Subject: Compact cordless impact driver

Hello,

We supply fitters and kitchen installers through trade counters. They want a one-hand, pistol-grip cordless impact driver for wood screws up to 6 x 80 mm, small enough for cabinets and joists. We expect to sell 50,000 a year.

It should reach 60 N m in hard joints and at least 2,000 rpm running free. Small screws should go in smoothly, without slip or striking, up to 0.5 N m. The user should never have to hold back more than about 1 N m at the handle. It needs forward, reverse and a locked position, with speed under the finger.

With battery but no bit, please stay within 185 mm long, 225 mm high, 60 mm wide and 1.1 kg. It must take standard 6.35 mm hexagon bits with a ball groove (ISO 1173), changed without tools.

People lean on these tools with up to 200 N, in dust, from 0 to 40 °C. They also drop them: it should still work after 1 m onto concrete. The battery must come out by hand, yet stay in under a 100 N pull. It must protect itself against deep discharge, overcurrent and overheating.

Factory cost should be about 35 euros with battery, without charger.

We mould plastics, including two-material parts, and do die casting, sheet metal, turning, milling, grinding and assembly. Regular suppliers cover forgings, sintered and investment-cast parts, rubber, springs, heat treatment, plating, circuit boards, motors, cells and standard hardware.

Regards,
Purchasing

---

**What 60 N m and 1 N m mean together**

The screw may see 60 N m while the wrist feels 1 N m, so the torque must come from blows between two rotating masses, not from gearing against the handle. A brushed motor of this size stalls at about 0.35 N m. Steady gearing to 60 N m needs 171 : 1, which leaves 117 rpm.

The load cases are:

- Hammer to bit: 90 N m peak, half as much again as the target.
- Gears and spindle: the stalled motor, 0.35 x 8 = 2.8 N m.
- Bit: 200 N of push.
- Pack: 100 N of pull.

**Layouts weighed**

| Choice | Taken | Rejected, and why |
|---|---|---|
| Blows | Hammer on a ball cam with a spring | Oil-pulse unit: a sealed, closely ground chamber is hard to fit into 35 euros |
| Motor | Brushed 540, 35.8 x 52 mm can | Brushless: shorter, but its drive electronics work against the cost aim |
| Reduction | One planetary stage, module 0.5 | Module 0.6: the 77-tooth ring grows to 46.2 mm pitch diameter and the head to 61 mm, over the 60 allowed |
| Battery | Three 18650 cells upright, partly in the handle | Cells lying in a triangle: 38 mm of pack plus about 12 mm of rail, against a 30 mm foot, brings the height to 224 mm, 1 mm under the limit |
| Nose | Aluminium casting | Zinc: about 24 cm³ x 4 g/cm³ adds 95 g and uses up the 1.1 kg |

The upright cells cost some comfort: the lower handle is about 49 mm wide. Whether one hand grips it well stays open until fitters try a model.

**Speed and length**

Teeth of 11, 33 and 77 give 1 + 77/11 = 8 : 1, so 20,000 rpm becomes 2,500 at the bit. Two planets run inside the spindle's flange, and the ring gear is moulded into the gear case.

The main spring sits 9.7 mm deep in the hammer, counting its washer and thrust balls. A second gear stage would add about 13 mm. With that and a spring wholly behind the hammer, the tool would reach about 195 mm from the pack's heel to its sleeve drawn forward.

**When the hammer lets go**

Two 4.76 mm balls run between V tracks of 24 mm lead in spindle and hammer. The spring gives 145 N fitted and 7.3 N/mm.

- Lift begins at 145 x 24 / 2π = 0.55 N m.
- Lugs and wings overlap by 3.7 mm, so release comes at (145 + 27) x 24 / 2π = 0.66 N m.
- The motor gives 10.8 V / 2,094 rad/s = 5.2 mN m/A, so release takes 0.66 / 8 / 0.0052 = 16 A, or an estimated 19 A with losses. Cells and switch are rated for 20 A.

A stiffer spring of 2.8 mm wire, with 118 N fitted and 14.7 N/mm, would let go at the same 172 N but slip from 0.45 N m, 0.05 short of the brief. The softer one has 5.6 coils of 2.5 mm wire, 3.6 of them working. It closes solid at 14.0 mm and is still 18.7 mm long at full stroke. Its fitted load is held to ± 7 N: the weakest spring slips at 138 x 24 / 2π = 0.53 N m, and the strongest lets go at 179 N, with an estimated 19.7 A. That is too near 20 A to trust: measure it before release, and fit higher-rated cells and switch if it is over. At full stroke the wire carries 1.15 (for curvature) x 8 x 196 x 24.5 / (π x 2.5³) = 900 MPa, so it is shot-peened silicon-chrome steel; its endurance is to be tested.

The stroke is 7 mm, 3.3 mm more than the overlap. A rubber stopper ends it 1 mm before the tracks do.

At 90 N m each lug carries 45 / 0.0155 = 2,900 N. On a 3.7 x 6 mm face that is 131 MPa, so hammer and anvil are hardened steel.

**Where the push goes**

The 200 N passes from anvil to spindle shoulder, ball bearing, gear case and a housing rib. The nose casting and its screws stay out of that path. The casting holds the anvil's bronze bush and presses the gear case against the rib.

**Holding the bit and the pack**

Two 3.5 mm balls stand in the bit's groove under a sprung sleeve. Drawn 4.4 mm forward, the sleeve frees them.

The pack has a latch on each side, catching 1.1 mm behind a ledge, and one hand squeezes both. Twin spring leaves in the pack pinch two blades in the handle. The leaves sit 2 mm behind 1.3 mm slots, which keep out keys, coins and screw shanks. A board is to guard the cells with fuse, shunt, two MOSFETs and protector, which are not modelled here, and a thermistor on one cell.

**Materials and processes at 50,000 a year**

| Pieces | Material | Process | What it asks of the shape |
|---|---|---|---|
| Housing halves | PA6-GF30 | Injection moulding | One main pull, a slide for the nose screws' holes, draft, cored bosses |
| Grip skins, trigger pad | TPE | Second shot | 1.3 mm skin, 1.8 mm pad |
| Gear case | PA6-GF30 | Moulded round the ring gear, then turned | Round spigot and O-ring groove |
| Hammer case | Aluminium A380 | Die casting, boring | Draft, pocket round the bush seat |
| Spindle, hammer | 16MnCr5 | Forged, turned, milled, case-hardened, ground | Tracks a ball mill can reach |
| Anvil | 42CrMo4 | Forged, turned, broached, hardened, ground | Chip room under the hexagon |
| Pinion | 42CrMo4 | Turned, hobbed, hardened, bore ground | 3.16 mm bore, pressed on a 3.175 mm shaft |
| Planets, ring gear | Sintered steel | Pressed, sintered; planets also hardened, bores ground | One outline along the press |
| Chuck sleeve | 11SMnPb30 | Turned, hardened, blackened | Bores from the ends |
| Trigger, slider | ABS | Injection moulding | Cored to even walls |
| Pack shells, cell spacer | PC-ABS V0 | Injection moulding | Draft, ribs instead of lumps |
| Latches | Acetal | Injection moulding | Thin flexing root |
| Terminal holder | PA6-GF30 V0 | Injection moulding | Bosses and notches in one pull |
| Contacts, pack terminals | Brass, phosphor bronze | Stamped, bent, silvered | One thickness |

Bought parts are the motor, switch with reversing lever, cells, 6801 bearing, bush, balls, dowel pins, O-rings, screws, snap ring, thermistor, LED and bit.

**Assembly order**

1. Fit planets, pins, bearing and stopper to the spindle.
2. Stand the hammer on its lugs. Stack thrust balls, washer, spring and second washer in it, lower the spindle through, squeeze, and insert the cam balls.
3. Press the pinion on with the shaft's tail supported. Screw the motor to the gear case and add the impact unit.
4. Build the nose: O-ring, bush, thrust washer, anvil, locking balls, sleeve, spring, washer, snap ring.
5. Lay drive, switch, lamp and terminals in the left half. Close with the right half, six screws and the clip.
6. Screw on the nose with four screws, then fit brush caps and labels.
7. Weld the cells, stake the board to its spacer, solder, and close the pack with four screws.

**Check against the brief**

| Target | Verdict |
|---|---|
| 60 N m | To be tested; estimated at 70 to 85 N m |
| Wood screws to 6 x 80 mm | To be tested |
| 2,000 rpm free | Met: 2,500 |
| No slip or striking up to 0.5 N m | Met: the hammer starts to slip at 0.55, or 0.53 with the weakest spring; blows start at 0.66 |
| 1 N m at the handle | To be tested; 196 N x 24 / 2π = 0.75 at full stroke, before friction and stopper contact |
| Forward, locked, reverse; variable speed | Met, by the switch |
| 185 x 225 x 60 mm | Met: 173 (pack's heel to sleeve drawn forward) x 204 x 54 |
| 1.1 kg | Not shown: about 1.0 is an estimate; add up all masses, with the board's missing parts |
| 6.35 mm bits, no tools | Met: 6.4 mm socket |
| 200 N push | To be tested; about 4 MPa on the bearing's seat |
| Dust, 0 to 40 °C | To be tested |
| 1 m drop | To be tested |
| Pack out by hand, holds 100 N | Latches swing 24.5 x sin 3.3° = 1.4 mm, clear of the 1.1 mm catch; squeezing force to be tested; pull to be tested, at 2.5 MPa on each ledge and about 12 MPa on the latches' ears |
| Pack protection | To be tested; confirm the protector's thresholds on its data sheet before ordering boards |
| 35 euros | Not costed; to be priced before release; served by the brushed motor, single gear stage, sintered gears and three cells |

Weak spots:

- The anvil is weakest at its ball holes: 90 N m puts about 300 MPa of shear in the 11.9 mm stem, and up to four times that at their edges. Work out its fatigue life before release; if short, thicken the stem.
- The casting is only 1.4 mm thick under the upper screw flutes; its strength in the drop must be worked out.
- Some mould shut-offs have under 2 degrees of draft; they need more before tooling.
- Some moulded inside corners are sharp and need radii.
- The housing's screw wells run out in feather edges, which must be blunted.

design.py (build123d, millimetres) builds the pieces and their assembly, and ends with product, the parts list, where each made piece names the folder of its shop programs. Its other words: bodies: what moves as one, the first standing still; joins: how the copies of a body hold; joints: a tree, each at 0 in the pose drawn; after: joints that move first; holds_by: the pair that keeps a setting, or hand, or load; flexible: thin and springy; stops: copies that meet at the end of a range; loops: pins that close a linkage; couples: gears, screws, belts and cables; followers: pushed along until they touch; springs: their two ends; cables: drawn only; order: each copy with the way it comes from, and how far; show: about six seconds of the product at work; comes_out: pulls right out; along: threaded on before the wire is fixed; planet: wheels on a carrier; pushed: stays until it is moved on; limbs: a latch, tab or flap that bends as part of its piece; yearly: how many are made in a year; spec: the ratings, loads, sizes and flows of such a product; turn: leaves its place by turning; tolerances: datums, sizes and fits that matter, by piece. Part 1 of 2:

FILE: design.py
"""Cordless impact driver, 10.8 V. In the tool's own frame X runs forward along the bit, Y up and Z to the right."""
import math
from bisect import bisect
from functools import cache
from itertools import accumulate

from build123d import *


# ---- Housing
WALL, SKIN, DRAFT = 2.8, 1.3, 1.5  # the wall includes the grip skin
HALF_WIDTH, TIGHT = 26.8, 0.04  # TIGHT: the grip, a side, of a press fit in plastic
RAKE, HEEL = 10, (20, -142, 0)  # lean of the handle, and the middle of its mouth
SEAM_X, SEAM_SLANT = 92.5, 24  # joint between housing and hammer case
REAR_ROUND, CHIN_X = 9, 85
# Rows: station, two edges, half width, fullness toward each edge, pinch toward the first edge
HEAD_ROWS = [(-4, -26, 21.5, 24, 2.8, 2.5, 0), (14, -28, 25, 24.4, 2.8, 2.6, 0), (29, -29, 28, 25, 2.5, 2.7, 0), (45, -31, 28, 25.7, 2.4, 2.6, 0.05),
             (62, -37.5, 28, 26.3, 3.5, 2.3, 0.33), (78, -38.5, 27.3, 26.5, 4, 2.1, 0.44), (91, -41, 26.9, 26.7, 4, 2.1, 0.52),
             (96.5, -39, 26.8, 26.7, 3.8, 2.1, 0.47), (99.5, -30, 26.7, 26.6, 2.6, 2.1, 0.15), (103, -26.6, 26.6, 26.6, 2.1, 2.1, 0), (113, -26.5, 26.5, 26.5, 2.1, 2.1, 0)]
HANDLE_ROWS = [(-4, -25, 25, 25.9, 5, 5, 0), (3, -25, 25, 25.7, 4.6, 4.6, 0), (16, -25.3, 24.3, 24.3, 2.8, 2.9, 0), (28, -25.5, 23.7, 24, 2.5, 2.5, 0),
               (48, -25.5, 23.7, 23.8, 2.5, 2.5, 0), (68, -26, 24, 21.5, 2.3, 2.3, 0), (77, -27, 25, 20.5, 2.3, 2.2, 0), (85, -31.5, 26, 19.5, 2.4, 2.2, 0),
               (96, -30.5, 24, 18.5, 2.6, 2.2, 0), (108, -29, 23, 18.5, 2.8, 2.2, 0), (117, -28, 27, 20, 2.8, 2.2, 0), (128, -26, 30, 20.5, 2.8, 2.2, 0)]
# Where the hard shell comes up through the grip skin
BARE = [[(-14, -32), (-4, -36), (9, -34), (10.5, -27), (12, -21), (22, -18.3), (40, -17.3), (58, -15.5), (73, -10.5), (84, -3.5), (84, 3.5), (72, 10.5), (56, 14.5), (47, 17.5),
         (41, 22.5), (35, 23.5), (22, 23.5), (14, 20.5), (7, 17), (13, 16.8), (22, 16), (30, 8.5), (32, 0), (30, -8.5), (22, -16), (10, -16.5), (-2, -17.5), (-12, -18), (-16, -24)],
        [(140, 45), (60, 40), (45, 34), (47, 26), (52, 20.5), (60, 16.5), (72, 13.5), (80, 12.3), (83, 11), (87, 3), (91, -4), (92, -8), (89, -10.5), (78, -14), (65, -18.5), (50, -23),
         (41, -26.5), (37.5, -29), (41, -33), (47, -39), (54, -50), (57.5, -61), (59, -67), (64, -69), (75, -69), (140, -80), (150, 0)],
        [(-5, -66), (-2, -58), (5, -59), (12, -62), (19, -68), (26, -77), (34, -83.5), (39.5, -87.5), (37, -91), (26, -85), (17, -77), (10, -72.5), (3, -70.5), (-4, -70)],
        [(68, -117), (66, -122), (58, -121), (50, -119.5), (40, -116), (30, -110.5), (23, -102.5), (20.5, -97), (24.5, -95.5), (32, -103), (42, -108), (52, -111), (60, -112), (66, -112.5)],
        [(64, -135), (62, -137), (55, -136.5), (47, -136), (36, -134.5), (24, -131), (12, -126.5), (3, -123), (2.5, -118), (4.5, -112), (9, -115.5), (14, -120), (26, -127), (38, -131),
         (48, -132), (56, -132.3), (62, -132.5)]]
PANEL = [(38.5, 13), (60, 11.5), (78.5, 4)]  # the upper edge of the shield: corner, middle, start of the tip
PANEL_RIM, PANEL_TOP, LABEL_Z, LABEL_T = 1.8, 26.6, 25.9, 0.3
CAP_X, CAP_D, CAP_RING_D, CAP_SEAT, CAP_THREAD, CAP_PLAIN = 15, 15, 21, 23.3, 10, 2
RING_VENT_R, RING_VENTS = 13, [(-52, 24), (-12, 24), (28, 24), (108, 36), (216, 36)]  # start and span
VENT_X, VENT_PITCH, SIDE_VENT = 34.8, 5.4, (57, 14.2)
SCREWS = {(7, -21): 11, (60, -21.7): 16, (92, -27.5): 12, (54, -69): 9, (29, 22): 14, (57, 22): 14}  # place: depth of the pilot hole
SCREW_SEAT, PILOT_D, CLEAR_D = 5, 2.3, 3.2
CLIP_AT, CLIP_W, CLIP_T, CLIP_GRIP = (-19, 0, 1.2), 4.5, 0.8, 3.8  # holds the halves together at the mouth, behind the pack
CLIP_PATH = [(-4.6, 12), (-3.5, 9.5), (-4.8, 0), (4.8, 0), (3.5, 9.5), (4.6, 12)]
EAR, EAR_R, EAR_LENGTH = 20, 4.3, 6.5  # the four nose screws stand at +-EAR in Y and Z
HEAD_RIBS = [(30.6, -21, 30.6, 30), (47, -21, 47, 30), (69.5, -24, 69.5, 30), (76, 12, 76, 30), (12, -41, 51, -41), (10, -57, 51, -57), (38, -31, 38, -65)]
WEBS = [(58.5, 65.5, -27.5, -22, 25, 11), (54, 60, -71, -67.5, 16, -1), (4.2, 9.3, -26, -22, 15, -1), (26.7, 30.6, 23, 27, 15, -1), (54.7, 59.3, 23, 27, 15, -1),
        (89.7, 94.3, -31, -28, 15, -1)]  # tie the bosses to their walls
CHIN_WEB = (93, 98, -31, -25.8, 15, -1)  # ties the right half's wider boss to the chin's front wall
HANDLE_RIBS = [(15, -28, 15, 28), (56, 6, 65, 6), (56, -6, 65, -6), (60.25, -28, 60.25, 28)]
GUIDE_RIBS, GUIDE_GAP, GUIDE_RAMP = [(1.5, 12.5, 44, 12.5), (1.5, -12, 44, -12)], 0.15, (7, 18)  # they lead the pack's post; the ramp's length and angle
# Tongues along the handle's seam, on the left (False) and the right half in turn: stations, inner and outer face
TONGUES = {False: [(10, 31, -22, -22.9), (39, 55, 20.5, 21.4)], True: [(32, 54, -22, -22.9), (20, 38, 20.5, 21.4)]}
TONGUE_HEIGHT, TONGUE_GAP, REBATE_BACK = 2, 0.1, 0.6  # a rebate is open to the inside, also where it crosses a rib

# ---- Controls
SWITCH_BOX, SWITCH_HALF = (26, 49.5, -62, -34.5), 8
STEM_Y, STEM_END, STEM = -50.6, 68, (6, 8)
LEVER_X, LEVER_LENGTH, LEVER_PIN = 44, 26, 3
TRIGGER_AT, TRIGGER_SIZE, TRIGGER_TRAVEL = (59.5, STEM_Y), (25.4, 15), 8
FINGER, PAD = ((1.5, 0, 53.5), 40, 16), 1.8  # the finger's hollow: centre, radius, radius across
SLIDER_AT, SLIDER_HALF, SLIDER_TRAVEL, SLIDER_GUIDE = (71.5, -28), 21, 3, 11
SLIDER_SHAPE = [(-10.5, 0), (-6, -3), (6, -4.2), (10.5, 0), (8, 3.2), (-5.5, 3.2)]
LENS_AT, LENS_SIZE, LENS_LENGTH = (92.5, -34.3), (11, 5), 5.3
SCOOP_X, SCOOP_R = 99.5, 3.6  # the hollow round the lens

# ---- Drive, by stations along X
MOTOR_X, MOTOR_D, MOTOR_LENGTH, SHAFT_D, MOTOR_HOLES, MOTOR_SEAT = 59, 35.8, 52, 3.175, 25, 2.5
REAR_BOSS, SHAFT_TAIL = 3, 1  # the shaft stands out of the rear bearing, and rests on an anvil while the pinion is pressed on
MODULE, SUN, PLANET, RING, SHIFT, BACKLASH = 0.5, 11, 33, 77, 0.5, 0.05
ORBIT, RATIO = MODULE * (SUN + PLANET) / 2, 1 + RING / SUN
GEAR_X, GEAR_WIDTH, PLANET_WIDTH, PINION_D, PINION_BORE, PIN_HOLE, PLANET_BORE = 72.5, 7, 6, 6.9, 3.16, 2.98, 3.04
RING_R, RING_LUG, RING_LUGS = 21.6, (0.5, 5), 6
BARREL_R, BARREL_LENGTH, BARREL_BORE = 23.15, 51.5, (20.5, 20.8)
SPIGOT_R, SPIGOT_Z, GLAND_R, GLAND = 23.25, 39, 22.1, (47.6, 49.6)  # the barrel's turned end, and its groove for an O-ring 44 x 1.5
SPIGOT = [(SPIGOT_R + 0.2, SPIGOT_Z), (SPIGOT_R, SPIGOT_Z), (SPIGOT_R, GLAND[0]), (GLAND_R, GLAND[0]), (GLAND_R, GLAND[1]), (SPIGOT_R, GLAND[1]),
          (SPIGOT_R, BARREL_LENGTH - 0.5), (SPIGOT_R - 0.5, BARREL_LENGTH), (BARREL_BORE[1], BARREL_LENGTH)]
SEAT_R, SEAT_TOP, HEAD_ROOM = (9.3, 12.5), 10.5, 3  # the bearing's boss, and the room for a motor screw's head
BEARING = (12, 21, 5)
SPINDLE_X, SPINDLE_BORE = 64.5, (8, 16.5)
SPINDLE_STEPS = [(12.01, 5), (14.4, 0.5), (29, 13), (19.8, 3), (16, 8), (12.95, 27.1), (5.95, 7)]  # diameter, length
WINDOW, WINDOW_CORNER, WINDOW_Z = (22, 6.4), 2.6, 11.7  # the planets' room in the carrier
# Spindle and hammer each have two V tracks of this turn and rise, and the balls roll between them: 24 mm of lead, at 30 degrees
CAM_X, CAM_R, CAM_GROOVE, CAM_BALL, CAM_TIP, CAM_TURN, CAM_RISE = 116, 6.5, 5, 4.76, 30, 60, 4
STROKE = 7  # the hammer meets the rubber stopper 1 mm before the balls meet their tracks' ends
HAMMER_X, HAMMER_D, HAMMER_LENGTH, HAMMER_BORE = 104, 38, 16.5, 13
CHANNEL, CHANNEL_DEPTH, RACE_R, RACE_DEPTH, THRUST_BALL, THRUST_BALLS = (9, 14.2), 9, 12, 0.7, 3, 22
LUG_R, LUG_ANGLE, LUG_HEIGHT = 12.5, 40, 4.5
SPRING_X, SPRING_D, SPRING_WIRE, SPRING_LENGTH = 84, 27, 2.5, 25.7  # 7.3 N/mm, 145 N fitted: the hammer slips from 0.55 N m, and the lugs let go at 0.66
STOPPER, SPRING_WASHER, THRUST_WASHER = (12.6, 17.5, 3), (20, 28, 1), (15, 21, 1)
ANVIL_X, WING_R, WING_T, WING_ANGLE, HUB_R = 121.3, 18.5, 5, 40, 9.5
JOURNAL_D, CHUCK_D, NOSE_X, PILOT = 13.97, 11.9, 159, (6, 8)
SOCKET_AF, SOCKET_DRILL, SOCKET_X, LOCK_X = 6.4, 6.5, 137, 146.5  # socket to ISO 1173 F 6.3: balls 9.5 from its floor
LOCK_BALL, LOCK_R, BALL_SEAT = 3.5, 4.16, (3.2, 3.6, 3.55)  # the seat: through hole, counterbore, radius where that ends
SNAP_X, SNAP_GROOVE, WASHER = NOSE_X - 1.5, (11, 0.6), (12.1, 15.4, 0.6)  # groove to DIN 7993 A12: bottom, radius
SLEEVE_X, SLEEVE_D, SLEEVE_TRAVEL = 142, 18, 4.4  # it is finely knurled
RELIEF_R, LAND_R, RAMP = 7.25, 6.05, math.radians(30)  # the sleeve's cone presses the balls home, and seats on a like cone of the anvil
RAMP_LENGTH, SHOULDER_X, CONE_X = (x + (RELIEF_R - r) / math.tan(RAMP) for x, r in ((0, LAND_R), (SLEEVE_X, JOURNAL_D / 2), (SLEEVE_X, CHUCK_D / 2)))
SLEEVE_BORE = [(RELIEF_R, 0), (LAND_R, RAMP_LENGTH), (LAND_R, 5), (7.4, 5), (7.4, 10), (7.8, 10), (7.8, 16.5)]  # cone, land, spring room, washer room
SLEEVE_SPRING = (14.4, 0.8, 9.4)  # outside, wire, fitted length
BIT_LENGTH = 60

# ---- Hammer case: radius, station
CASE_OUTSIDE = [(27.3, 76), (26.4, 104), (25.4, 114), (22.8, 130), (17.8, 130), (16.8, 141)]
MOUTH_R, REGISTER_R, REGISTER_X, SEAL_R = 23.7, SPIGOT_R + 0.05, MOTOR_X + BARREL_LENGTH, 8.3  # the register's shoulder presses the gear case on the housing's rib
BUSH_X, BUSH = 127.5, (14, 18, 10)  # bush to ISO 2795, thin series, sold oversize for an H7 seat and an f7 journal
CASE_BORE = [(MOUTH_R, 70), (MOUTH_R, 104.2), (REGISTER_R, 105.4), (REGISTER_R, REGISTER_X), (21.8, REGISTER_X), (20.3, BUSH_X), (15.3, BUSH_X), (14.2, 137.5), (12.2, 137.5),
             (11.5, BUSH_X), (BUSH[1] / 2, BUSH_X), (BUSH[1] / 2, 137.5), (SEAL_R, 137.5), (SEAL_R, 139.5), (7.3, 139.5), (7.3, 143)]

# ---- Battery pack, in a frame at the handle's mouth: x forward, z up the handle
FOOT, FOOT_CORNER, FOOT_HEIGHT, FOOT_WIDEST, PACK_WALL = (51, 53), 11, 30, -21, 2
BAND, LOBE, BUTTON = -12, 21, (11.5, 15.5)
CELL_PITCH, CELL_LENGTH, STRAP_T, STRAP_R = 18.6, 65, 0.3, 1  # three 18650 cells
CELLS = [(CELL_PITCH / math.sqrt(3) * math.cos(a), CELL_PITCH / math.sqrt(3) * math.sin(a)) for a in map(math.radians, (120, -120, 0))]
CRADLE_R, CELL_PIN = 9.25, (1.5, 1.4, 8)  # ribs round the cells' feet, and a pin between the cells at each end: root, tip, length
PAD_Z, PAD_GAP, PAD_T, PAD_HOLE = PACK_WALL - FOOT_HEIGHT, 1.4, 2, 4  # the foam under the cells takes up their length
PACK_SCREWS, PACK_SCREW_SEAT = 3, -14.5  # how far outside the centres of the foot's corners
CELL_Z = PAD_Z + PAD_GAP + STRAP_T
LINK = [(-12.5, -3.5), (12.5, -3.5), (12.5, 3.5), (1.5, 3.5), (1.5, 8), (-1.5, 8), (-1.5, 3.5), (-12.5, 3.5)]
TAB = [(-3, -2.2), (10, -2.2), (10, 2.2), (-3, 2.2)]
POST_R, POST_WALL, POST_TOP, POST_DRAFT = 11.15, 1.4, 46.2, 0.52
CELL_SHOULDER, CELL_RING = 63.8, (8, 17.6, 0.3)  # the ring keeps a strap off the can's rim
SPACER_Z, SPACER_T, BOARD_T, BOARD_R = CELL_Z + CELL_LENGTH + STRAP_T, 1.5, 1.6, 9.2
BOARD_Z = SPACER_Z + SPACER_T
BOARD_TOP = BOARD_Z + BOARD_T
PEGS, PEG_D, PEG_HOLE, PEG_HEAD = [(3, 5.5), (-10.5, -6.5)], 1.6, 1.8, (3.2, 0.6)  # they set the board on the spacer, and are heat-staked over it
WIRE_HOLES = [(-11.7, 2.3, 1.8), (-11.7, -2.3, 1.8), (6.1, 10.7, 1), (5.5, -11.6, 1), (8.2, -10, 0.6), (9.6, -9, 0.6)]  # plus, minus, two cell taps, thermistor
SENSOR = (0.5, 22, 20, 14)  # film thermistor on a cell's side: thickness, angle, length, height
TERMINAL_X, TERMINAL_YS, TERMINAL_W, TERMINAL_T = -5.4, (11, -11), 7, 0.4  # plus and minus
TERMINAL_PATH = [(-2, 10.8), (-0.5, 8.6), (-2.5, 0.2), (2.5, 0.2), (0.5, 8.6), (2, 10.8)]  # two leaves, as the blade spreads them
TOWER, TOWER_TOP, BLADE_SLOT = (9.2, 11), 55, (1.3, 6.8)  # each terminal stands in a tower, behind a narrow slot
LATCH_Y, LATCH_T, LATCH_W, LATCH_EAR, HOOK, HOOK_Z, LATCH_ROOT, LATCH_SWING = 22.1, 1.8, 18, (13.5, 1.2), 1.3, 2.5, -22, 3.3
LATCH_LUG = (3, 1.4)  # half width and height; the pack's top shuts it in
HOLDER_Z, HOLDER, HOLDER_T, HOLDER_BOSS = 59, (22, 33), 2.5, 10
CONTACT_W, CONTACT_T, CONTACT_SCREW = 6, 0.8, 4
CONTACT_PATH = [(10.3, 7), (10.3, -0.4), (TERMINAL_X, -0.4), (TERMINAL_X, -12)]  # solder tag, foot, blade

LEAN = Vector(math.sin(math.radians(RAKE)), math.cos(math.radians(RAKE)))
HANDLE = Plane(HEEL, x_dir=LEAN, z_dir=(0, 0, 1))
PACK = Plane(HEEL, x_dir=(LEAN.Y, -LEAN.X, 0), z_dir=LEAN)
SEAM = Plane((SEAM_X, 0, 0), x_dir=(0, 0, 1), z_dir=(1, math.tan(math.radians(SEAM_SLANT)), 0))
UPWARD = (Align.CENTER, Align.CENTER, Align.MIN)
DOWNWARD = (Align.CENTER, Align.CENTER, Align.MAX)


# ---- Shapes that several pieces use

def station(x, y=0, z=0):
    """The plane across the bit's axis at x."""
    return Plane((x, y, z), x_dir=(0, 1, 0), z_dir=(1, 0, 0))


def seam_at(y):
    return SEAM_X - y * math.tan(math.radians(SEAM_SLANT))


def polar(r, degrees):
    return r * math.cos(math.radians(degrees)), r * math.sin(math.radians(degrees))


def stepped(steps):
    """Corners (radius, z) of a row of diameters and their lengths."""
    ends = [0, *accumulate(length for _, length in steps)]
    return [(d / 2, z) for k, (d, _) in enumerate(steps) for z in ends[k:k + 2]]


def turned(profile, rounds=()):
    """A profile (radius, z) revolved about Z; rounds: (corner, radius)."""
    with BuildPart() as part:
        with BuildSketch(Plane.XZ) as sketch:
            Polygon(*profile, align=None)
            for corner, radius in rounds:
                fillet(sketch.vertices().sort_by_distance(corner)[0], radius)
        revolve(axis=Axis.Z)
    return part.part.solid()


def make_ring(bore, outside, length):
    return turned([(bore / 2, 0), (outside / 2, 0), (outside / 2, length), (bore / 2, length)])


def block(x0, x1, y0, y1, z0, z1, draft=1):
    """A box that narrows from z0 toward z1."""
    with BuildPart() as part:
        with BuildSketch(Plane.XY.offset(z0)), Locations(((x0 + x1) / 2, (y0 + y1) / 2)):
            Rectangle(x1 - x0, y1 - y0)
        extrude(amount=z1 - z0, taper=draft)
    return part.part


def strip(path, thickness, radius, width):
    """Sheet bent along a centre line in XZ."""
    with BuildPart() as part:
        with BuildSketch(Plane.XZ):
            with BuildLine() as line:
                FilletPolyline(*path, radius=radius + thickness / 2)
            trace(line.line, thickness)
        extrude(amount=width / 2, both=True)
    return part.part


def gear_outline(teeth, shift, root, tip, backlash):
    """Involute teeth of 20 degrees, the first on +X."""
    pressure = math.radians(20)
    base = MODULE * teeth / 2 * math.cos(pressure)
    involute = lambda a: math.tan(a) - a
    at_base = (math.pi / 2 + 2 * shift * math.tan(pressure) - backlash / MODULE) / teeth + involute(pressure)
    half = lambda r: math.degrees(at_base - involute(math.acos(min(base / r, 1))))
    foot = max(base, root)
    with BuildSketch() as sketch:
        with BuildLine():
            for turn in (360 * k / teeth for k in range(teeth)):
                for side in (-1, 1):
                    ThreePointArc(*(polar(r, turn + side * half(r)) for r in (foot, (foot + tip) / 2, tip)))
                    if root < base:
                        Line(*(polar(r, turn + side * half(r)) for r in (root, base)))
                CenterArc((0, 0), tip, turn - half(tip), 2 * half(tip))
                CenterArc((0, 0), root, turn + half(root), 360 / teeth - 2 * half(root))
        make_face()
    return sketch.sketch


def sectors(inner, outer, angle):
    """Two opposite ring sectors, on +X and -X."""
    with BuildSketch() as sketch:
        with PolarLocations(0, 2):
            Polygon((0, 0), polar(2 * outer, -angle / 2), polar(2 * outer, angle / 2), align=None)
        Circle(outer, mode=Mode.INTERSECT)
        Circle(inner, mode=Mode.SUBTRACT)
    return sketch.sketch


def cell_hull(radius):
    """A rounded triangle about the three cells."""
    with BuildSketch() as sketch:
        Polygon(*CELLS, align=None)
        offset(amount=radius)
    return sketch.sketch


# ---- Flowing bodies of the housing

def quarter(reach, half, power, pinch, inset):
    """Nine evenly spaced points on a superellipse, from just under the parting up to the crown."""
    fine = []
    for t in (k * math.pi / 400 for k in range(201)):
        across, rise = math.cos(t) ** (2 / power), math.sin(t) ** (2 / power)
        z = (half * (1 - pinch * across**2 * (3 - 2 * across)) - inset + 1) * rise - 1
        fine.append(Vector(0, (reach - math.copysign(z * math.tan(math.radians(DRAFT)), reach)) * across, z))
    run = [0, *accumulate((b - a).length for a, b in zip(fine, fine[1:]))]
    spots = [(min(bisect(run, s := run[-1] * k / 8), 200) - 1, s) for k in range(9)]
    return [fine[i] + (fine[i + 1] - fine[i]) * ((s - run[i]) / (run[i + 1] - run[i])) for i, s in spots]


def section(x, y0, y1, half, n0, n1, pinch, inset):
    lean = math.tan(math.radians(DRAFT))
    points = [Vector(x + p.Z * lean, p.Y, p.Z) for p in quarter(y0, half, n0, pinch, inset) + quarter(y1, half, n1, 0, inset)[-2::-1]]
    ways = [Vector(lean, lean, 1) * (points[1] - points[0]).length, Vector(-lean, lean, -1) * (points[-1] - points[-2]).length]
    return Wire([Edge.make_spline(points, ways, parameters=list(range(17)), scale=False), Edge.make_line(points[-1], points[0])])


def lofted(rows, count=36):
    """A loft through sections at even steps, on curves that pass through the rows and never overshoot them."""
    steps = [math.dist(a[:3], b[:3]) for a, b in zip(rows, rows[1:])]
    rates = [[(v - u) / h for u, v in zip(a, b)] for a, b, h in zip(rows, rows[1:], steps)]
    slopes = [rates[0], *([2 * p * q / (p + q) if p * q > 0 else 0 for p, q in zip(a, b)] for a, b in zip(rates, rates[1:])), rates[-1]]
    run, sections = [0, *accumulate(steps)], []
    for s in (run[-1] * i / (count - 1) for i in range(count)):
        k = min(bisect(run, s), len(steps)) - 1
        t, h = (s - run[k]) / steps[k], steps[k]
        sections.append(section(*((1 + 2 * t) * (1 - t) ** 2 * a + t * (1 - t) ** 2 * h * p + t * t * (3 - 2 * t) * b + t * t * (t - 1) * h * q
                                  for a, b, p, q in zip(rows[k], rows[k + 1], slopes[k], slopes[k + 1]))))
    return Solid.make_loft(sections).split(Plane.XY)

@cache
def body(inset):
    """The right half of head and handle, so far under the outer face."""
    head, handle = ([(x - inset * (x > chin), y0 + inset, y1 - inset, *rest, inset) for x, y0, y1, *rest in rows]
                    for rows, chin in ((HEAD_ROWS, CHIN_X), (HANDLE_ROWS, math.inf)))
    (x, y0, y1, *rest, _), r = head[0], REAR_ROUND - inset
    corner = [(x + REAR_ROUND - c, r - s) for c, s in (polar(r, a) for a in range(10, 71, 20))]
    return lofted([(s, y0 + d, y1 - d, *rest, inset + d) for s, d in corner] + head[1:]) + HANDLE.location * lofted(handle)

def patch(points, grow):
    """A drafted prism on the smooth curve that these points control."""
    corners = [Vector(p) for p in points]
    around = list(zip(corners[-1:] + corners, corners, corners[1:] + corners[:1]))
    way = math.copysign(1, sum(p.cross(b).Z for _, p, b in around))
    outward = [((p - a).normalized() + (b - p).normalized()).normalized().cross(Vector(0, 0, way)) for a, p, b in around]
    curves = [Edge.make_bspline([p + n * (grow + (15 - z) * math.tan(math.radians(DRAFT))) + Vector(0, 0, z) for p, n in zip(corners, outward)],
                                range(len(points) + 1), 3, periodic=True) for z in (-2, 32)]
    return Solid.make_loft([Wire([c]) for c in curves], ruled=True)


@cache
def skin_zone(grow):
    return Solid.make_box(250, 300, 50, Plane((-50, -200, -10))).cut(body(SKIN + grow), *(patch(points, -grow) for points in BARE))


def shield(inset):
    (x, y), middle, tip = PANEL
    with BuildSketch() as sketch:
        with BuildLine():
            side = ThreePointArc((x, y), middle, tip)
            TangentArc(tip, (tip[0], -tip[1]), tangent=side % 1)
            mirror(side, Plane.XZ)
            Line((x, y), (x, -y))
        make_face()
        fillet(sketch.vertices().group_by(Axis.X)[0], 3.5)
        if inset:
            offset(amount=-inset)
    return sketch.sketch


def slider_outline(grow=0):
    with BuildSketch() as sketch:
        Polygon(*SLIDER_SHAPE, align=None)
        fillet(sketch.vertices(), 2)
        if grow:
            offset(amount=grow)
    return sketch.sketch


@cache
def raised():
    """Label panel, ring round the brush cap, and the pad over the pack's latch."""
    with BuildPart() as part:
        with BuildSketch(Plane.XY.offset(PANEL_TOP)):
            add(shield(0))
        extrude(amount=-6, taper=-2)
        with Locations((CAP_X, 0, 0)):
            add(turned([(0, 18), (CAP_RING_D / 2 + 0.3, 18), (CAP_RING_D / 2, 25.8), (0, 25.8)], [((CAP_RING_D / 2, 25.8), 1)]))
        with BuildSketch(HANDLE.offset(HALF_WIDTH - 5)):
            RectangleRounded(14.6, 26, 3)
        extrude(amount=5, taper=3)
    return part.part.solids()


def nose_boss(y):
    """A teardrop that carries one screw of the hammer case."""
    with BuildPart() as boss:
        for back, r, z in ((-4, EAR_R, EAR), (4, EAR_R, EAR), (12, EAR_R - 0.2, EAR - 0.2), (19, EAR_R - 1, EAR - 0.9), (26, 1.5, EAR - 3)):
            with BuildSketch(station(seam_at(y) - back, y)):
                with BuildLine():
                    ThreePointArc((-r, z), (0, z + r), (r, z))
                    Polyline((r, z), (r + 0.4, 7), (-r - 0.4, 7), (-r, z))
                make_face()
        loft()
    return boss.part


@cache
def front_cut():
    """All that lies ahead of the seam, and the pilot holes of the nose screws."""
    with BuildPart() as part:
        with Locations(SEAM):
            Box(200, 400, 200, align=UPWARD)
        with Locations(*(station(seam_at(y) + 3, y, EAR) for y in (EAR, -EAR))):
            Cone(PILOT_D / 2 - 0.1, PILOT_D / 2 + 0.1, 19, align=DOWNWARD)
    return part.part


def mouth_cut():
    return HANDLE.location * block(-60, 0.55, -35, 35, 29, -1)


@cache
def openings(right):
    """What is sunk into a half from outside, and the trim at the handle's mouth."""
    with BuildPart() as part:
        with BuildSketch(Plane.XY.offset(28)):
            with Locations((CAP_X, 0)):
                Circle(CAP_D / 2 + 0.55)
                for start, span in RING_VENTS:
                    SlotArc(Edge.make_circle(RING_VENT_R, start_angle=start + 3, end_angle=start + span - 3), 2.4)
            with Locations(*((VENT_X, k * VENT_PITCH) for k in range(-2, 3))):
                Rectangle(5, 2)
            for side in (1, -1):
                with Locations((SIDE_VENT[0], side * SIDE_VENT[1])):
                    Rectangle(7.5, 2, rotation=-10 * side)
        extrude(amount=-13, taper=1)
        with BuildSketch(Plane.XY.offset(22)), Locations(SLIDER_AT):
            add(slider_outline(0.35))
        extrude(amount=SLIDER_GUIDE - 26, taper=0.6)
        with Locations((SCOOP_X, LENS_AT[1], -1)):
            Cone(SCOOP_R, SCOOP_R + 0.5, 18, align=UPWARD)
        if right:
            with Locations(*((x, y, SCREW_SEAT) for x, y in SCREWS)):
                Cone(2.9, 3.2, 24, align=UPWARD)
        add(mouth_cut())
    return part.part.solids()


@cache
def half_outside(right, with_skin=False, under=0):
    with BuildPart() as half:
        add(body(0))
        if not with_skin:
            add(skin_zone(under), mode=Mode.SUBTRACT)
        add([*raised(), nose_boss(EAR), nose_boss(-EAR)])
        with BuildSketch(Plane.XY.offset(LABEL_Z)):
            add(shield(PANEL_RIM))
        extrude(amount=2, mode=Mode.SUBTRACT)
        add([*openings(right), front_cut()], mode=Mode.SUBTRACT)
    return half.part


def rib(x0, y0, x1, y1):
    dx, dy = 0.85 * (x0 == x1), 0.85 * (y0 == y1)
    return block(x0 - dx, x1 + dx, y0 - dy, y1 + dy, 27, -1, 0.6)


@cache
def ribs():
    """Ribs, notched for motor, gear case, switch, terminal holder and pack."""
    x0, x1, y0, y1 = SWITCH_BOX
    with BuildPart() as part:
        add([rib(*r) for r in HEAD_RIBS] + [HANDLE.location * rib(*r) for r in HANDLE_RIBS + GUIDE_RIBS])
        with Locations(station(0)):
            add(turned([(0, 0), (MOTOR_D / 2 + 0.1, 0), (MOTOR_D / 2 + 0.1, MOTOR_X), (18.6, MOTOR_X), (18.6, GEAR_X), (BARREL_R + 0.1, GEAR_X), (BARREL_R + 0.1, 80), (0, 80)]),
                mode=Mode.SUBTRACT)
        add(block(MOTOR_X, GEAR_X, -2.15, 2.15, 15, 21.5), mode=Mode.SUBTRACT)
        add(block(x0 - 0.3, x1 + 0.3, y0 - 0.3, y1 + 0.3, -2, SWITCH_HALF + 0.1), mode=Mode.SUBTRACT)
        with Locations(HANDLE):
            add(block(HOLDER_Z - 0.4, HOLDER_Z + HOLDER_T + 0.4, -HOLDER[0] / 2 - 0.4, HOLDER[0] / 2 + 0.4, -2, HOLDER[1] / 2 + 0.15), mode=Mode.SUBTRACT)
            add(block(POST_TOP, 68, -10, 10, -2, HOLDER[1] / 2 - 1.8), mode=Mode.SUBTRACT)
        for wider, length, taper in ((0, POST_TOP, POST_DRAFT), (GUIDE_RAMP[0] * math.tan(math.radians(GUIDE_RAMP[1])), GUIDE_RAMP[0] + 1, GUIDE_RAMP[1])):
            with BuildSketch(PACK):
                add(cell_hull(POST_R + GUIDE_GAP + wider))
            extrude(amount=length, taper=taper, mode=Mode.SUBTRACT)
    return part.part.solids()


@cache
def half_room(right):
    """The room inside a half."""
    (x, y), (across, high) = LENS_AT, LENS_SIZE
    top, bottom = (TRIGGER_AT[1] + side * (TRIGGER_SIZE[0] / 2 + 0.4) for side in (1, -1))
    with BuildPart() as room:
        add(body(WALL))
        with BuildSketch(Plane.XY.offset(LABEL_Z - 7)):
            add(shield(PANEL_RIM))
        extrude(amount=5, taper=3)
        add([*ribs(), block(x - 2.8, x + 8, y - 7, y + 4, 15, -1), *(block(*web) for web in WEBS + [CHIN_WEB] * right)], mode=Mode.SUBTRACT)
        with BuildSketch(Plane.XY.offset(25)), Locations(SLIDER_AT):
            add(slider_outline(1.8))
        extrude(amount=SLIDER_GUIDE - 25, taper=1, mode=Mode.SUBTRACT)
        with Locations(*((x, y, -1) for x, y in SCREWS)):
            Cone(*((3.9, 4.4) if right else (2.9, 3.3)), 28, align=UPWARD, mode=Mode.SUBTRACT)
        with Locations(station(4)):
            add(turned([(0, 0), (18.1, 0), (18.1, MOTOR_X - 5), (18.7, MOTOR_X - 5), (18.7, MOTOR_X + 2), (0, MOTOR_X + 2)]))
        for (sx, sy), depth in SCREWS.items():
            with Locations((sx, sy, 0)):
                if right:
                    add(turned([(0, 0), (2.55, 0), (2.5, 1.3), (CLEAR_D / 2, 1.3), (CLEAR_D / 2, SCREW_SEAT + 1), (0, SCREW_SEAT + 1)]))
                else:
                    Cone(PILOT_D / 2 + 0.05, PILOT_D / 2 - 0.1, depth, align=UPWARD)
        with BuildSketch():  # trigger opening
            Polygon((55, bottom), (88, bottom), (88, top - 5), (80, top), (55, top), align=None)
        extrude(amount=TRIGGER_SIZE[1] / 2 + 0.3, taper=0.6)
        add([block(x - 0.2, x + 8, y - high / 2 - 0.15, y + high / 2 + 0.15, 0, across / 2 + 0.1), block(x - 0.2, x + 1.7, y - 2.15, y + 2.15, 0, across / 2 + 1.6),
             block(x - 1.15, x + 1, y - 2.1, y + 2.1, 0, 2.1), block(x - 4, x, y - 0.8, y + 0.8, 0, 1.9)])  # seat of lens and lamp
        with Locations(HANDLE):  # the clip's lug; way in and pocket for the latch
            add(block(5, 8, -CLIP_AT[0] - CLIP_W / 2 - 0.2, 23.5, CLIP_GRIP, -1), mode=Mode.SUBTRACT)
            add([block(-3, 4, -LATCH_W / 2 - 0.4, LATCH_W / 2 + 0.4, 19, LATCH_Y + LATCH_T + 0.2),
                 block(HOOK_Z - 0.2, HOOK_Z + 3.6, -LATCH_W / 2 - 0.6, LATCH_W / 2 + 0.6, 18.5, LATCH_Y + LATCH_T + HOOK + 0.2)])
            add([block(s0, s1, *sorted(faces), -1, 12, -0.6) for s0, s1, *faces in TONGUES[right]], mode=Mode.SUBTRACT)  # the tongues' roots
            for s0, s1, inner, outer in TONGUES[not right]:  # rebates for the other half's
                add(block(s0 - 0.4, s1 + 0.4, *sorted((inner - math.copysign(REBATE_BACK, inner), outer + math.copysign(TONGUE_GAP, outer))), 0, TONGUE_HEIGHT + 0.3))
    return room.part


def keys(right):
    """What stands over the parting and sets the halves to each other: tongues, and spigots on the left half's bosses."""
    spigot = turned([(PILOT_D / 2 + 0.05, 0), (2.3, 0), (2.25, -1), (PILOT_D / 2 + 0.05, -1)])
    tongues = [HANDLE.location * block(s0, s1, *sorted(faces), 0, -TONGUE_HEIGHT) for s0, s1, *faces in TONGUES[right]]
    return tongues if right else tongues + [Pos(x, y) * spigot for x, y in SCREWS]


def sided(shape, right):
    return shape if right else shape.mirror(Plane.XY)


def make_housing(right, under=0):
    """under: how far the skin's bed is taken under size, for the half as it lies in the second mould"""
    with BuildPart() as half:
        add(half_outside(right, under=under))
        add(half_room(right), mode=Mode.SUBTRACT)
        add(keys(right))
    return sided(half.part, right)


def make_grip(right):
    with BuildPart() as grip:
        add(body(0))
        add(skin_zone(0), mode=Mode.INTERSECT)
        add([*raised(), *openings(right)], mode=Mode.SUBTRACT)
    return sided(grip.part, right)


def make_clip():
    """Its jaws press on a lug of each half, and their waists snap in behind."""
    return strip(CLIP_PATH, CLIP_T, 4 * CLIP_T, CLIP_W)


def make_label():
    with BuildPart() as label:
        with BuildSketch():
            add(shield(PANEL_RIM + 0.2))
        extrude(amount=LABEL_T)
    return label.part


def make_brush_cap():
    """Three turns of thread hold it against the brush's spring; its head locks on the holder."""
    top, r = HALF_WIDTH - CAP_SEAT, CAP_D / 2
    with BuildPart() as cap:
        add(turned([(0, 1), (3, 1), (3.2, -5.5), (CAP_THREAD / 2, -5.5), (CAP_THREAD / 2, 0), (r, 0), (r - 0.1, top), (0, top)], [((r, top), 0.8)]))
        add(block(-5, 5, -0.7, 0.7, top, top - 1, 3), mode=Mode.SUBTRACT)
    return cap.part


# ---- Controls

def trigger_form():
    with BuildPart() as form:
        with BuildSketch():
            RectangleRounded(*TRIGGER_SIZE, 2.5)
        extrude(amount=18, taper=0.7)
        add(finger_room(0), mode=Mode.SUBTRACT)
        fillet(form.faces().filter_by(GeomType.TORUS).edges(), 1.2)
        add(block(11, TRIGGER_SIZE[0] / 2 + 2, -2, 2, 0, 4.2))  # lies behind the chin, and keeps the trigger in
    return form.part


def finger_room(deeper):
    """A saddle: hollow along the trigger, round across it."""
    centre, hollow, crown = FINGER
    with BuildPart() as room:
        with Locations(Location(centre, (90, 0, 0))):
            Cylinder(hollow + crown / 2, 18)
            Torus(hollow + crown, crown - deeper, rotation=(0, 0, 90), mode=Mode.SUBTRACT)
    return room.part


def pad_zone():
    return finger_room(PAD) & block(-10, 15, -8.8, 8.8, 20, 5, 2)


def make_trigger():
    with BuildPart() as trigger:
        add(trigger_form())
        add(pad_zone(), mode=Mode.SUBTRACT)
        with BuildSketch():  # cored from behind
            with GridLocations(TRIGGER_SIZE[0] - 9.6, 0, 2, 1):
                RectangleRounded(6, TRIGGER_SIZE[1] - 3.6, 1)
        extrude(amount=9, taper=1, mode=Mode.SUBTRACT)
        Box(*(v - 2 * TIGHT for v in STEM), STEM_END - TRIGGER_AT[0], align=UPWARD, mode=Mode.SUBTRACT)
        add(block(-STEM[0] / 2 - 0.1, STEM[0] / 2 + 0.1, -STEM[1] / 2 - 0.1, STEM[1] / 2 + 0.1, 0, 5.6), mode=Mode.SUBTRACT)  # lead-in
    return trigger.part


def make_trigger_pad():
    with BuildPart() as pad:
        add(trigger_form())
        add(pad_zone(), mode=Mode.INTERSECT)
    return pad.part


def make_slider():
    pin, stop = LEVER_X + LEVER_LENGTH - SLIDER_AT[0], SLIDER_GUIDE - SLIDER_TRAVEL
    with BuildPart() as slider:
        with BuildSketch():
            add(slider_outline())
        extrude(amount=SLIDER_HALF, both=True)
        fillet(slider.faces().filter_by(Plane.XY).edges(), 1.2)
        with BuildSketch(Plane.XZ.offset(1)), Locations((9, 0)):  # the stop
            Rectangle(4.6, 2 * stop)
        extrude(amount=-3.6)
        with BuildSketch(Plane.XZ.offset(5)):  # the slot for the lever's pin, and two cored pockets
            with Locations((pin + 1, 0)):
                Rectangle(12, LEVER_PIN + 0.3)
            with GridLocations(0, SLIDER_HALF - 0.4, 1, 2):
                Rectangle(12, SLIDER_HALF - 7)
        extrude(amount=-6.5, taper=1, mode=Mode.SUBTRACT)
        with BuildSketch(Plane.XY.offset(SLIDER_HALF), Plane.XY.offset(-SLIDER_HALF).rotated((0, 0, 180))):  # arrows: forward, reverse
            RegularPolygon(2, 3)
        extrude(amount=0.2, both=True, mode=Mode.SUBTRACT)
    return slider.part


def make_lens():
    across, high = LENS_SIZE
    with BuildPart() as lens:
        with BuildSketch():
            RectangleRounded(high, across, 1.5)
        extrude(amount=LENS_LENGTH, taper=1)
        fillet(lens.faces().sort_by(Axis.Z)[-1].edges(), 0.8)
        add(block(-2, 2, -across / 2 - 1.1, across / 2 + 1.1, 0, 1.5))  # ears
        Cylinder(1.49, 4.2, align=UPWARD, mode=Mode.SUBTRACT)  # a light grip on the 3 mm lamp, until the housing shuts it in
    return lens.part


def make_holder():
    with BuildPart() as holder:
        with BuildSketch():
            RectangleRounded(*HOLDER, 1.5)
        extrude(amount=HOLDER_T, taper=1)
        with Locations(*((CONTACT_SCREW, y, 0) for y in TERMINAL_YS)):
            Cone(3.05, 2.9, HOLDER_BOSS, align=UPWARD)
            Cone(PILOT_D / 2 + 0.1, PILOT_D / 2 - 0.1, HOLDER_BOSS, align=UPWARD, mode=Mode.SUBTRACT)
            with Locations((CONTACT_PATH[0][0] - CONTACT_SCREW, 0, 0)):  # the notch keeps the contact from turning
                Box(2.6, CONTACT_W + 0.3, HOLDER_T, align=UPWARD, mode=Mode.SUBTRACT)
    return holder.part


def make_contact():
    with BuildPart() as contact:
        add(strip(CONTACT_PATH, CONTACT_T, CONTACT_T, CONTACT_W))
        with Locations((CONTACT_SCREW, 0, 0)):
            Cylinder(1.5, 2, mode=Mode.SUBTRACT)
    return contact.part


# ---- Drive

def ring_outline():
    with BuildSketch() as sketch:
        Circle(RING_R)
        with PolarLocations(RING_R, RING_LUGS, 30):
            Rectangle(2 * RING_LUG[0], RING_LUG[1])
        fillet(sketch.vertices().filter_by(lambda v: abs(v.Y) > 1), 0.2)
    return sketch.sketch


def make_gear_case(seat=BEARING[1] - 2 * TIGHT, spigot=SPIGOT, ring=True):
    ring_z, floor, (inner, outer) = GEAR_X - MOTOR_X, SPINDLE_X - MOTOR_X, SEAT_R
    with BuildPart() as case:
        add(turned([(6.55, 0), (18.3, 0), (18.5, 11.3), (BARREL_R, 11.3), *spigot, (BARREL_BORE[0], ring_z + GEAR_WIDTH), (BARREL_BORE[0], ring_z), (16.5, ring_z),
                    (16.3, MOTOR_SEAT), (outer, MOTOR_SEAT), (outer - 0.1, SEAT_TOP), (inner, SEAT_TOP), (inner, MOTOR_SEAT), (6.55, MOTOR_SEAT)]))
        with PolarLocations(0, 4, 45):
            add(block(12, 17, -0.7, 0.7, 2, 9.5))
        with PolarLocations(0, 2, 90):  # keys into the housing's rib
            add(block(18, 21.3, -2, 2, 11.5, 6))
        with PolarLocations(MOTOR_HOLES / 2, 2):  # a wall round each screw closes the seat's hoop
            Cone(HEAD_ROOM + 2, HEAD_ROOM + 1.85, SEAT_TOP, align=UPWARD)
            Cylinder(1.7, MOTOR_SEAT, align=UPWARD, mode=Mode.SUBTRACT)
            with Locations((0, 0, MOTOR_SEAT)):
                Cone(HEAD_ROOM, HEAD_ROOM + 0.1, 9, align=UPWARD, mode=Mode.SUBTRACT)
                add(block(-5, 0, -2.1, 2.1, 0, 9, -0.7), mode=Mode.SUBTRACT)
        add(turned([(0, MOTOR_SEAT), (inner + 0.1, MOTOR_SEAT), (inner + 0.15, floor), (seat / 2, floor), (seat / 2, SEAT_TOP - 0.5), (seat / 2 + 0.3, SEAT_TOP), (0, SEAT_TOP)]),
            mode=Mode.SUBTRACT)
        if ring:  # it is moulded round the ring gear
            with BuildSketch(Plane.XY.offset(ring_z)):
                add(ring_outline())
            extrude(amount=GEAR_WIDTH, mode=Mode.SUBTRACT)
    return case.part


def make_pinion():
    with BuildPart() as pinion:
        with BuildSketch():
            add(gear_outline(SUN, SHIFT, MODULE * (SUN / 2 + SHIFT - 1.25), PINION_D / 2, BACKLASH))
            Circle(PINION_BORE / 2, mode=Mode.SUBTRACT)
        extrude(amount=GEAR_WIDTH)
    return pinion.part


def planet_outline():
    return gear_outline(PLANET, -SHIFT, MODULE * (PLANET / 2 - SHIFT - 1.25), MODULE * (PLANET / 2 - SHIFT + 0.9), BACKLASH)


def make_planet(bore=PLANET_BORE):
    with BuildPart() as planet:
        with BuildSketch():
            add(planet_outline())
            Circle(bore / 2, mode=Mode.SUBTRACT)
        extrude(amount=PLANET_WIDTH)
    return planet.part

def make_ring_gear():
    with BuildPart() as ring:
        with BuildSketch():
            add(ring_outline())
            add(gear_outline(RING, -SHIFT, MODULE * (RING / 2 - SHIFT - 0.7), MODULE * (RING / 2 - SHIFT + 1.1), -BACKLASH), mode=Mode.SUBTRACT)
        extrude(amount=GEAR_WIDTH)
    return ring.part


def cam_point(turn, origin=SPINDLE_X, way=-1):
    """The ball's centre in the V whose tip lies on +X. The spindle's V opens to the rear (-1), the hammer's to the front."""
    return Vector(*polar(CAM_R, turn), CAM_X - origin + way * CAM_RISE * abs(turn) / CAM_TURN)


def cam_leg(side, *track):
    return Edge.make_spline([cam_point(side * CAM_TURN * k / 8, *track) for k in range(9)])


def cam_groove():
    with BuildPart() as groove:
        for path in (cam_leg(1), cam_leg(-1)):
            with BuildSketch(Plane(path @ 0, z_dir=path % 0)):
                Circle(CAM_GROOVE / 2 - 0.01)
            sweep(path=path, is_frenet=True)
        with Locations(*(cam_point(turn) for turn in (-CAM_TURN, 0, CAM_TURN))):
            Sphere(CAM_GROOVE / 2)
    return groove.part


def cam_pocket():
    """The hammer's V, open to the front."""
    r, high = CAM_GROOVE / 2, 2 * CAM_RISE
    with BuildPart() as pocket:
        for side in (1, -1):
            path = Helix(360 * CAM_RISE / CAM_TURN, CAM_RISE, CAM_R, center=(0, 0, CAM_X - HAMMER_X), lefthand=side < 0).edge()
            with BuildSketch(Plane(path @ 0, z_dir=path % 0)):
                Circle(r - 0.02)
            sweep(path=path, is_frenet=True)
            with BuildSketch(Plane.XZ), Locations((CAM_R, CAM_X - HAMMER_X + high / 2)):
                Rectangle(2 * r - 0.02, high)
            sweep(path=path, is_frenet=True)
        with Locations(*(cam_point(turn, HAMMER_X, 1) for turn in (-CAM_TURN, 0, CAM_TURN))):
            add(turned([(0, -r), (r, -r), (r, high + 1), (0, high + 1)], [((r, -r), r - 0.01)]))
    return pocket.part

def make_spindle():
    profile, (d, depth) = stepped(SPINDLE_STEPS), SPINDLE_BORE
    with BuildPart() as spindle:
        add(turned([(d / 2, 0), *profile, (0, profile[-1][1]), (0, depth + 0.18 * d), (d / 2, depth)]))
        ends = spindle.edges().filter_by(GeomType.CIRCLE).group_by(Axis.Z)
        chamfer([ends[0].sort_by(SortBy.RADIUS)[-1], *ends[-1]], 0.4)
        with BuildSketch(Plane.YZ), Locations((0, WINDOW_Z)):
            RectangleRounded(*WINDOW, WINDOW_CORNER)
        extrude(amount=20, both=True, mode=Mode.SUBTRACT)
        with PolarLocations(ORBIT, 2):
            Cylinder(PIN_HOLE / 2, 25, align=UPWARD, mode=Mode.SUBTRACT)
        with PolarLocations(0, 2, CAM_TIP):
            add(cam_groove(), mode=Mode.SUBTRACT)
    return spindle.part


def make_hammer():
    with BuildPart() as hammer:
        Cylinder(HAMMER_D / 2, HAMMER_LENGTH, align=UPWARD)
        chamfer(hammer.edges().sort_by(Axis.Z)[0], 0.8)
        with BuildSketch(Plane.XY.offset(HAMMER_LENGTH)):
            add(sectors(LUG_R, HAMMER_D / 2, LUG_ANGLE), rotation=90)
        extrude(amount=LUG_HEIGHT)
        fillet(hammer.edges().filter_by(GeomType.LINE).filter_by_position(Axis.Z, HAMMER_LENGTH, HAMMER_LENGTH), 0.5)
        add(turned([(0, 0), (HAMMER_BORE / 2 + 0.4, 0), (HAMMER_BORE / 2, 0.4), (HAMMER_BORE / 2, HAMMER_LENGTH), (0, HAMMER_LENGTH)]), mode=Mode.SUBTRACT)
        add(make_ring(2 * CHANNEL[0], 2 * CHANNEL[1], CHANNEL_DEPTH), mode=Mode.SUBTRACT)
        with Locations((0, 0, CHANNEL_DEPTH + RACE_DEPTH - THRUST_BALL / 2)):
            Torus(RACE_R, THRUST_BALL / 2, mode=Mode.SUBTRACT)
        with PolarLocations(0, 2):
            add(cam_pocket(), mode=Mode.SUBTRACT)
    return hammer.part


def wing_outline():
    with BuildSketch() as sketch:
        add(sectors(HUB_R - 1, WING_R, WING_ANGLE))
        Circle(HUB_R)
        fillet([v for v in sketch.vertices() if math.hypot(v.X, v.Y) < HUB_R + 0.1 and abs(v.Y) > 1], 3)
    return sketch.sketch


def make_anvil():
    length, shoulder, cone, floor, lock = (x - ANVIL_X for x in (NOSE_X, SHOULDER_X, CONE_X, SOCKET_X, LOCK_X))
    (d, depth), (through, seat, rim) = PILOT, BALL_SEAT
    with BuildPart() as anvil:
        with BuildSketch():
            add(wing_outline())
        extrude(amount=WING_T)
        root, stem = (JOURNAL_D / 2, WING_T), [(JOURNAL_D / 2, shoulder), (CHUCK_D / 2, cone), (CHUCK_D / 2, length)]
        add(turned([(0, 0), (HUB_R - 1, 0), (HUB_R - 1, WING_T), root, *stem, (0, length)], [(root, 0.5), (stem[1], 0.5)]))
        chamfer(anvil.edges().sort_by(Axis.Z)[-1], 0.3)
        with Locations((0, 0, SNAP_X - ANVIL_X)):
            Torus(SNAP_GROOVE[0] / 2 + SNAP_GROOVE[1], SNAP_GROOVE[1], mode=Mode.SUBTRACT)
        add(turned([(0, 0), (d / 2, 0), (d / 2, depth), (0, depth + 0.18 * d)]), mode=Mode.SUBTRACT)
        add(turned([(0, floor - 3.2), (SOCKET_DRILL / 2, floor - 2), (SOCKET_DRILL / 2, length), (0, length)]), mode=Mode.SUBTRACT)
        with BuildSketch(Plane.XY.offset(floor)):
            RegularPolygon(SOCKET_AF / 2, 6, major_radius=False, rotation=30)
        extrude(amount=length, mode=Mode.SUBTRACT)
        with Locations(*(Plane((0, 0, lock), z_dir=(side, 0, 0)) for side in (1, -1))):  # ball seats
            add(turned([(0, 0), (through / 2, 0), (through / 2, rim - 0.12), (seat / 2, rim), (seat / 2, 8), (0, 8)]), mode=Mode.SUBTRACT)
    return anvil.part


def make_sleeve():
    with BuildPart() as sleeve:
        add(turned([(SLEEVE_D / 2, SLEEVE_BORE[-1][1]), (SLEEVE_D / 2, 0), *SLEEVE_BORE]))
        chamfer(sleeve.edges().filter_by(GeomType.CIRCLE).group_by(SortBy.RADIUS)[-1], 0.5)
    return sleeve.part


def make_hammer_case(bore=CASE_BORE):
    """Its z is the tool's X."""
    reach = math.hypot(EAR, EAR)
    with BuildPart() as case:
        add(turned([(0, CASE_OUTSIDE[0][1]), *CASE_OUTSIDE, (0, CASE_OUTSIDE[-1][1])], zip(CASE_OUTSIDE[1:], (60, 60, 1.8, 1, 4.5))))
        for angle in (45, 135, 225, 315):
            front = seam_at(polar(reach, angle)[0]) + EAR_LENGTH
            with BuildSketch(Plane.XY.offset(front - 10)), PolarLocations(reach - 2, 1, angle):
                SlotCenterToCenter(4, 2 * EAR_R + 0.3)
            extrude(amount=10, taper=2)
            with PolarLocations(reach, 1, angle):
                add(turned([(0, front - 11), (1.6, front - 11), (1.95, front), (0, front)]), mode=Mode.SUBTRACT)
            with BuildPart(mode=Mode.SUBTRACT):  # the flute that clears the screw's head
                for z, out, r in ((front, reach, 3), (111, reach - 0.1, 3.2), (131, 23.2, 1.5)):
                    with BuildSketch(Plane.XY.offset(z)), PolarLocations(out, 1, angle):
                        Circle(r)
                loft(ruled=True)
        add(turned([(0, bore[0][1]), *bore, (0, bore[-1][1])], [(bore[k], 0.8) for k in (5, 7, 8)]), mode=Mode.SUBTRACT)
        split(bisect_by=Plane(station(0).location.inverse() * SEAM.location))
    return case.part


# ---- Battery pack

def foot_form():
    with BuildPart() as foot:
        with BuildSketch(Plane.XY.offset(FOOT_WIDEST)) as widest:
            RectangleRounded(*FOOT, FOOT_CORNER)
        extrude(amount=-FOOT_WIDEST, taper=DRAFT)
        extrude(foot.faces().sort_by(Axis.Z)[0], FOOT_HEIGHT + FOOT_WIDEST, taper=2.5)
        fillet(foot.faces().sort_by(Axis.Z)[0].edges(), 2.5)
    return foot.part


def below_band():
    """All under the joint of the pack's shells, which dips round the buttons."""
    with BuildPart() as part:
        with BuildSketch(Plane.XZ):
            with BuildLine():
                dip = RadiusArc((0, FOOT_WIDEST + 0.5), (14, BAND - 2.5), -19.5)
                TangentArc(dip @ 1, (LOBE, BAND), tangent=dip % 1)
                Polyline((LOBE, BAND), (70, BAND), (70, -70), (0, -70))
                mirror(about=Plane.YZ)
            make_face()
        extrude(amount=70, both=True)
    return part.part


def button_outline(grow=0):
    with BuildSketch() as sketch:
        Ellipse(BUTTON[0] + grow, BUTTON[1] + 1 + grow)
        split(bisect_by=Plane.XZ.offset(1))
    return sketch.sketch.moved(Pos(0, 1))


def corners():
    """The foot's four corners, at their screws, with x pointing outward."""
    return [Location((x * (FOOT[0] / 2 - FOOT_CORNER), y * (FOOT[1] / 2 - FOOT_CORNER)), math.degrees(math.atan2(y, x))) * Pos(PACK_SCREWS, 0) for x in (1, -1) for y in (1, -1)]


def towers(inset):
    with BuildPart() as part:
        with BuildSketch(Plane.XY.offset(POST_TOP - 0.5 - inset)), Locations(*((TERMINAL_X, y) for y in TERMINAL_YS)):
            RectangleRounded(*(v - 2 * inset for v in TOWER), 2 - inset)
        extrude(amount=TOWER_TOP - POST_TOP + 0.5, taper=1)
    return part.part


def pack_top_room():
    with BuildPart() as room:
        with BuildSketch(Plane.XY.offset(FOOT_WIDEST)):
            RectangleRounded(*(v - 2 * PACK_WALL for v in FOOT), FOOT_CORNER - PACK_WALL)
        extrude(amount=-FOOT_WIDEST - PACK_WALL, taper=DRAFT)
        with BuildSketch(Plane.XY.offset(-PACK_WALL)):
            add(cell_hull(POST_R - POST_WALL))
        extrude(amount=POST_TOP + PACK_WALL - POST_WALL, taper=POST_DRAFT)
        add(towers(POST_WALL))
        for (x, y), angle in zip(CELLS, (100, -100, 0)):  # stops over the board
            with Locations(Location((x, y), angle)):
                add(block(8, 11, -0.6, 0.6, POST_TOP, BOARD_TOP), mode=Mode.SUBTRACT)
        with Locations(*corners()):  # screw bosses
            add(turned([(PILOT_D / 2 + 0.05, BAND), (2.7, BAND), (2.9, -PACK_WALL), (PILOT_D / 2 - 0.1, -PACK_WALL)]), mode=Mode.SUBTRACT)
    return room.part


def make_pack_top():
    with BuildPart() as top:
        add(foot_form())
        add(below_band(), mode=Mode.SUBTRACT)
        with BuildSketch():
            add(cell_hull(POST_R))
        extrude(amount=POST_TOP, taper=POST_DRAFT)
        fillet(top.faces().sort_by(Axis.Z)[-1].edges(), 1.5)
        add(towers(0))
        add(pack_top_room(), mode=Mode.SUBTRACT)
        with BuildSketch(*(Plane((0, side * (POST_R + CELLS[0][1] + 0.05), 0), x_dir=(-side, 0, 0), z_dir=(0, side, 0)) for side in (1, -1))):
            add(button_outline(0.3))
        extrude(amount=8, mode=Mode.SUBTRACT)
        with PolarLocations(0, 2):  # the way in for the latch's ears
            add(block(-LATCH_EAR[0] - 0.3, LATCH_EAR[0] + 0.3, LATCH_Y - 1.6, LATCH_Y - 0.1, 0, -PACK_WALL, 0), mode=Mode.SUBTRACT)
        for wider, depth, taper in ((0, 2 * POST_WALL, 0), (1.6, 0.8, 45)):  # the blades' slots, and their lead-in
            with BuildSketch(Plane.XY.offset(TOWER_TOP)), Locations(*((TERMINAL_X, y) for y in TERMINAL_YS)):
                Rectangle(*(v + wider for v in BLADE_SLOT))
            extrude(amount=-depth, taper=taper, mode=Mode.SUBTRACT)
    return top.part
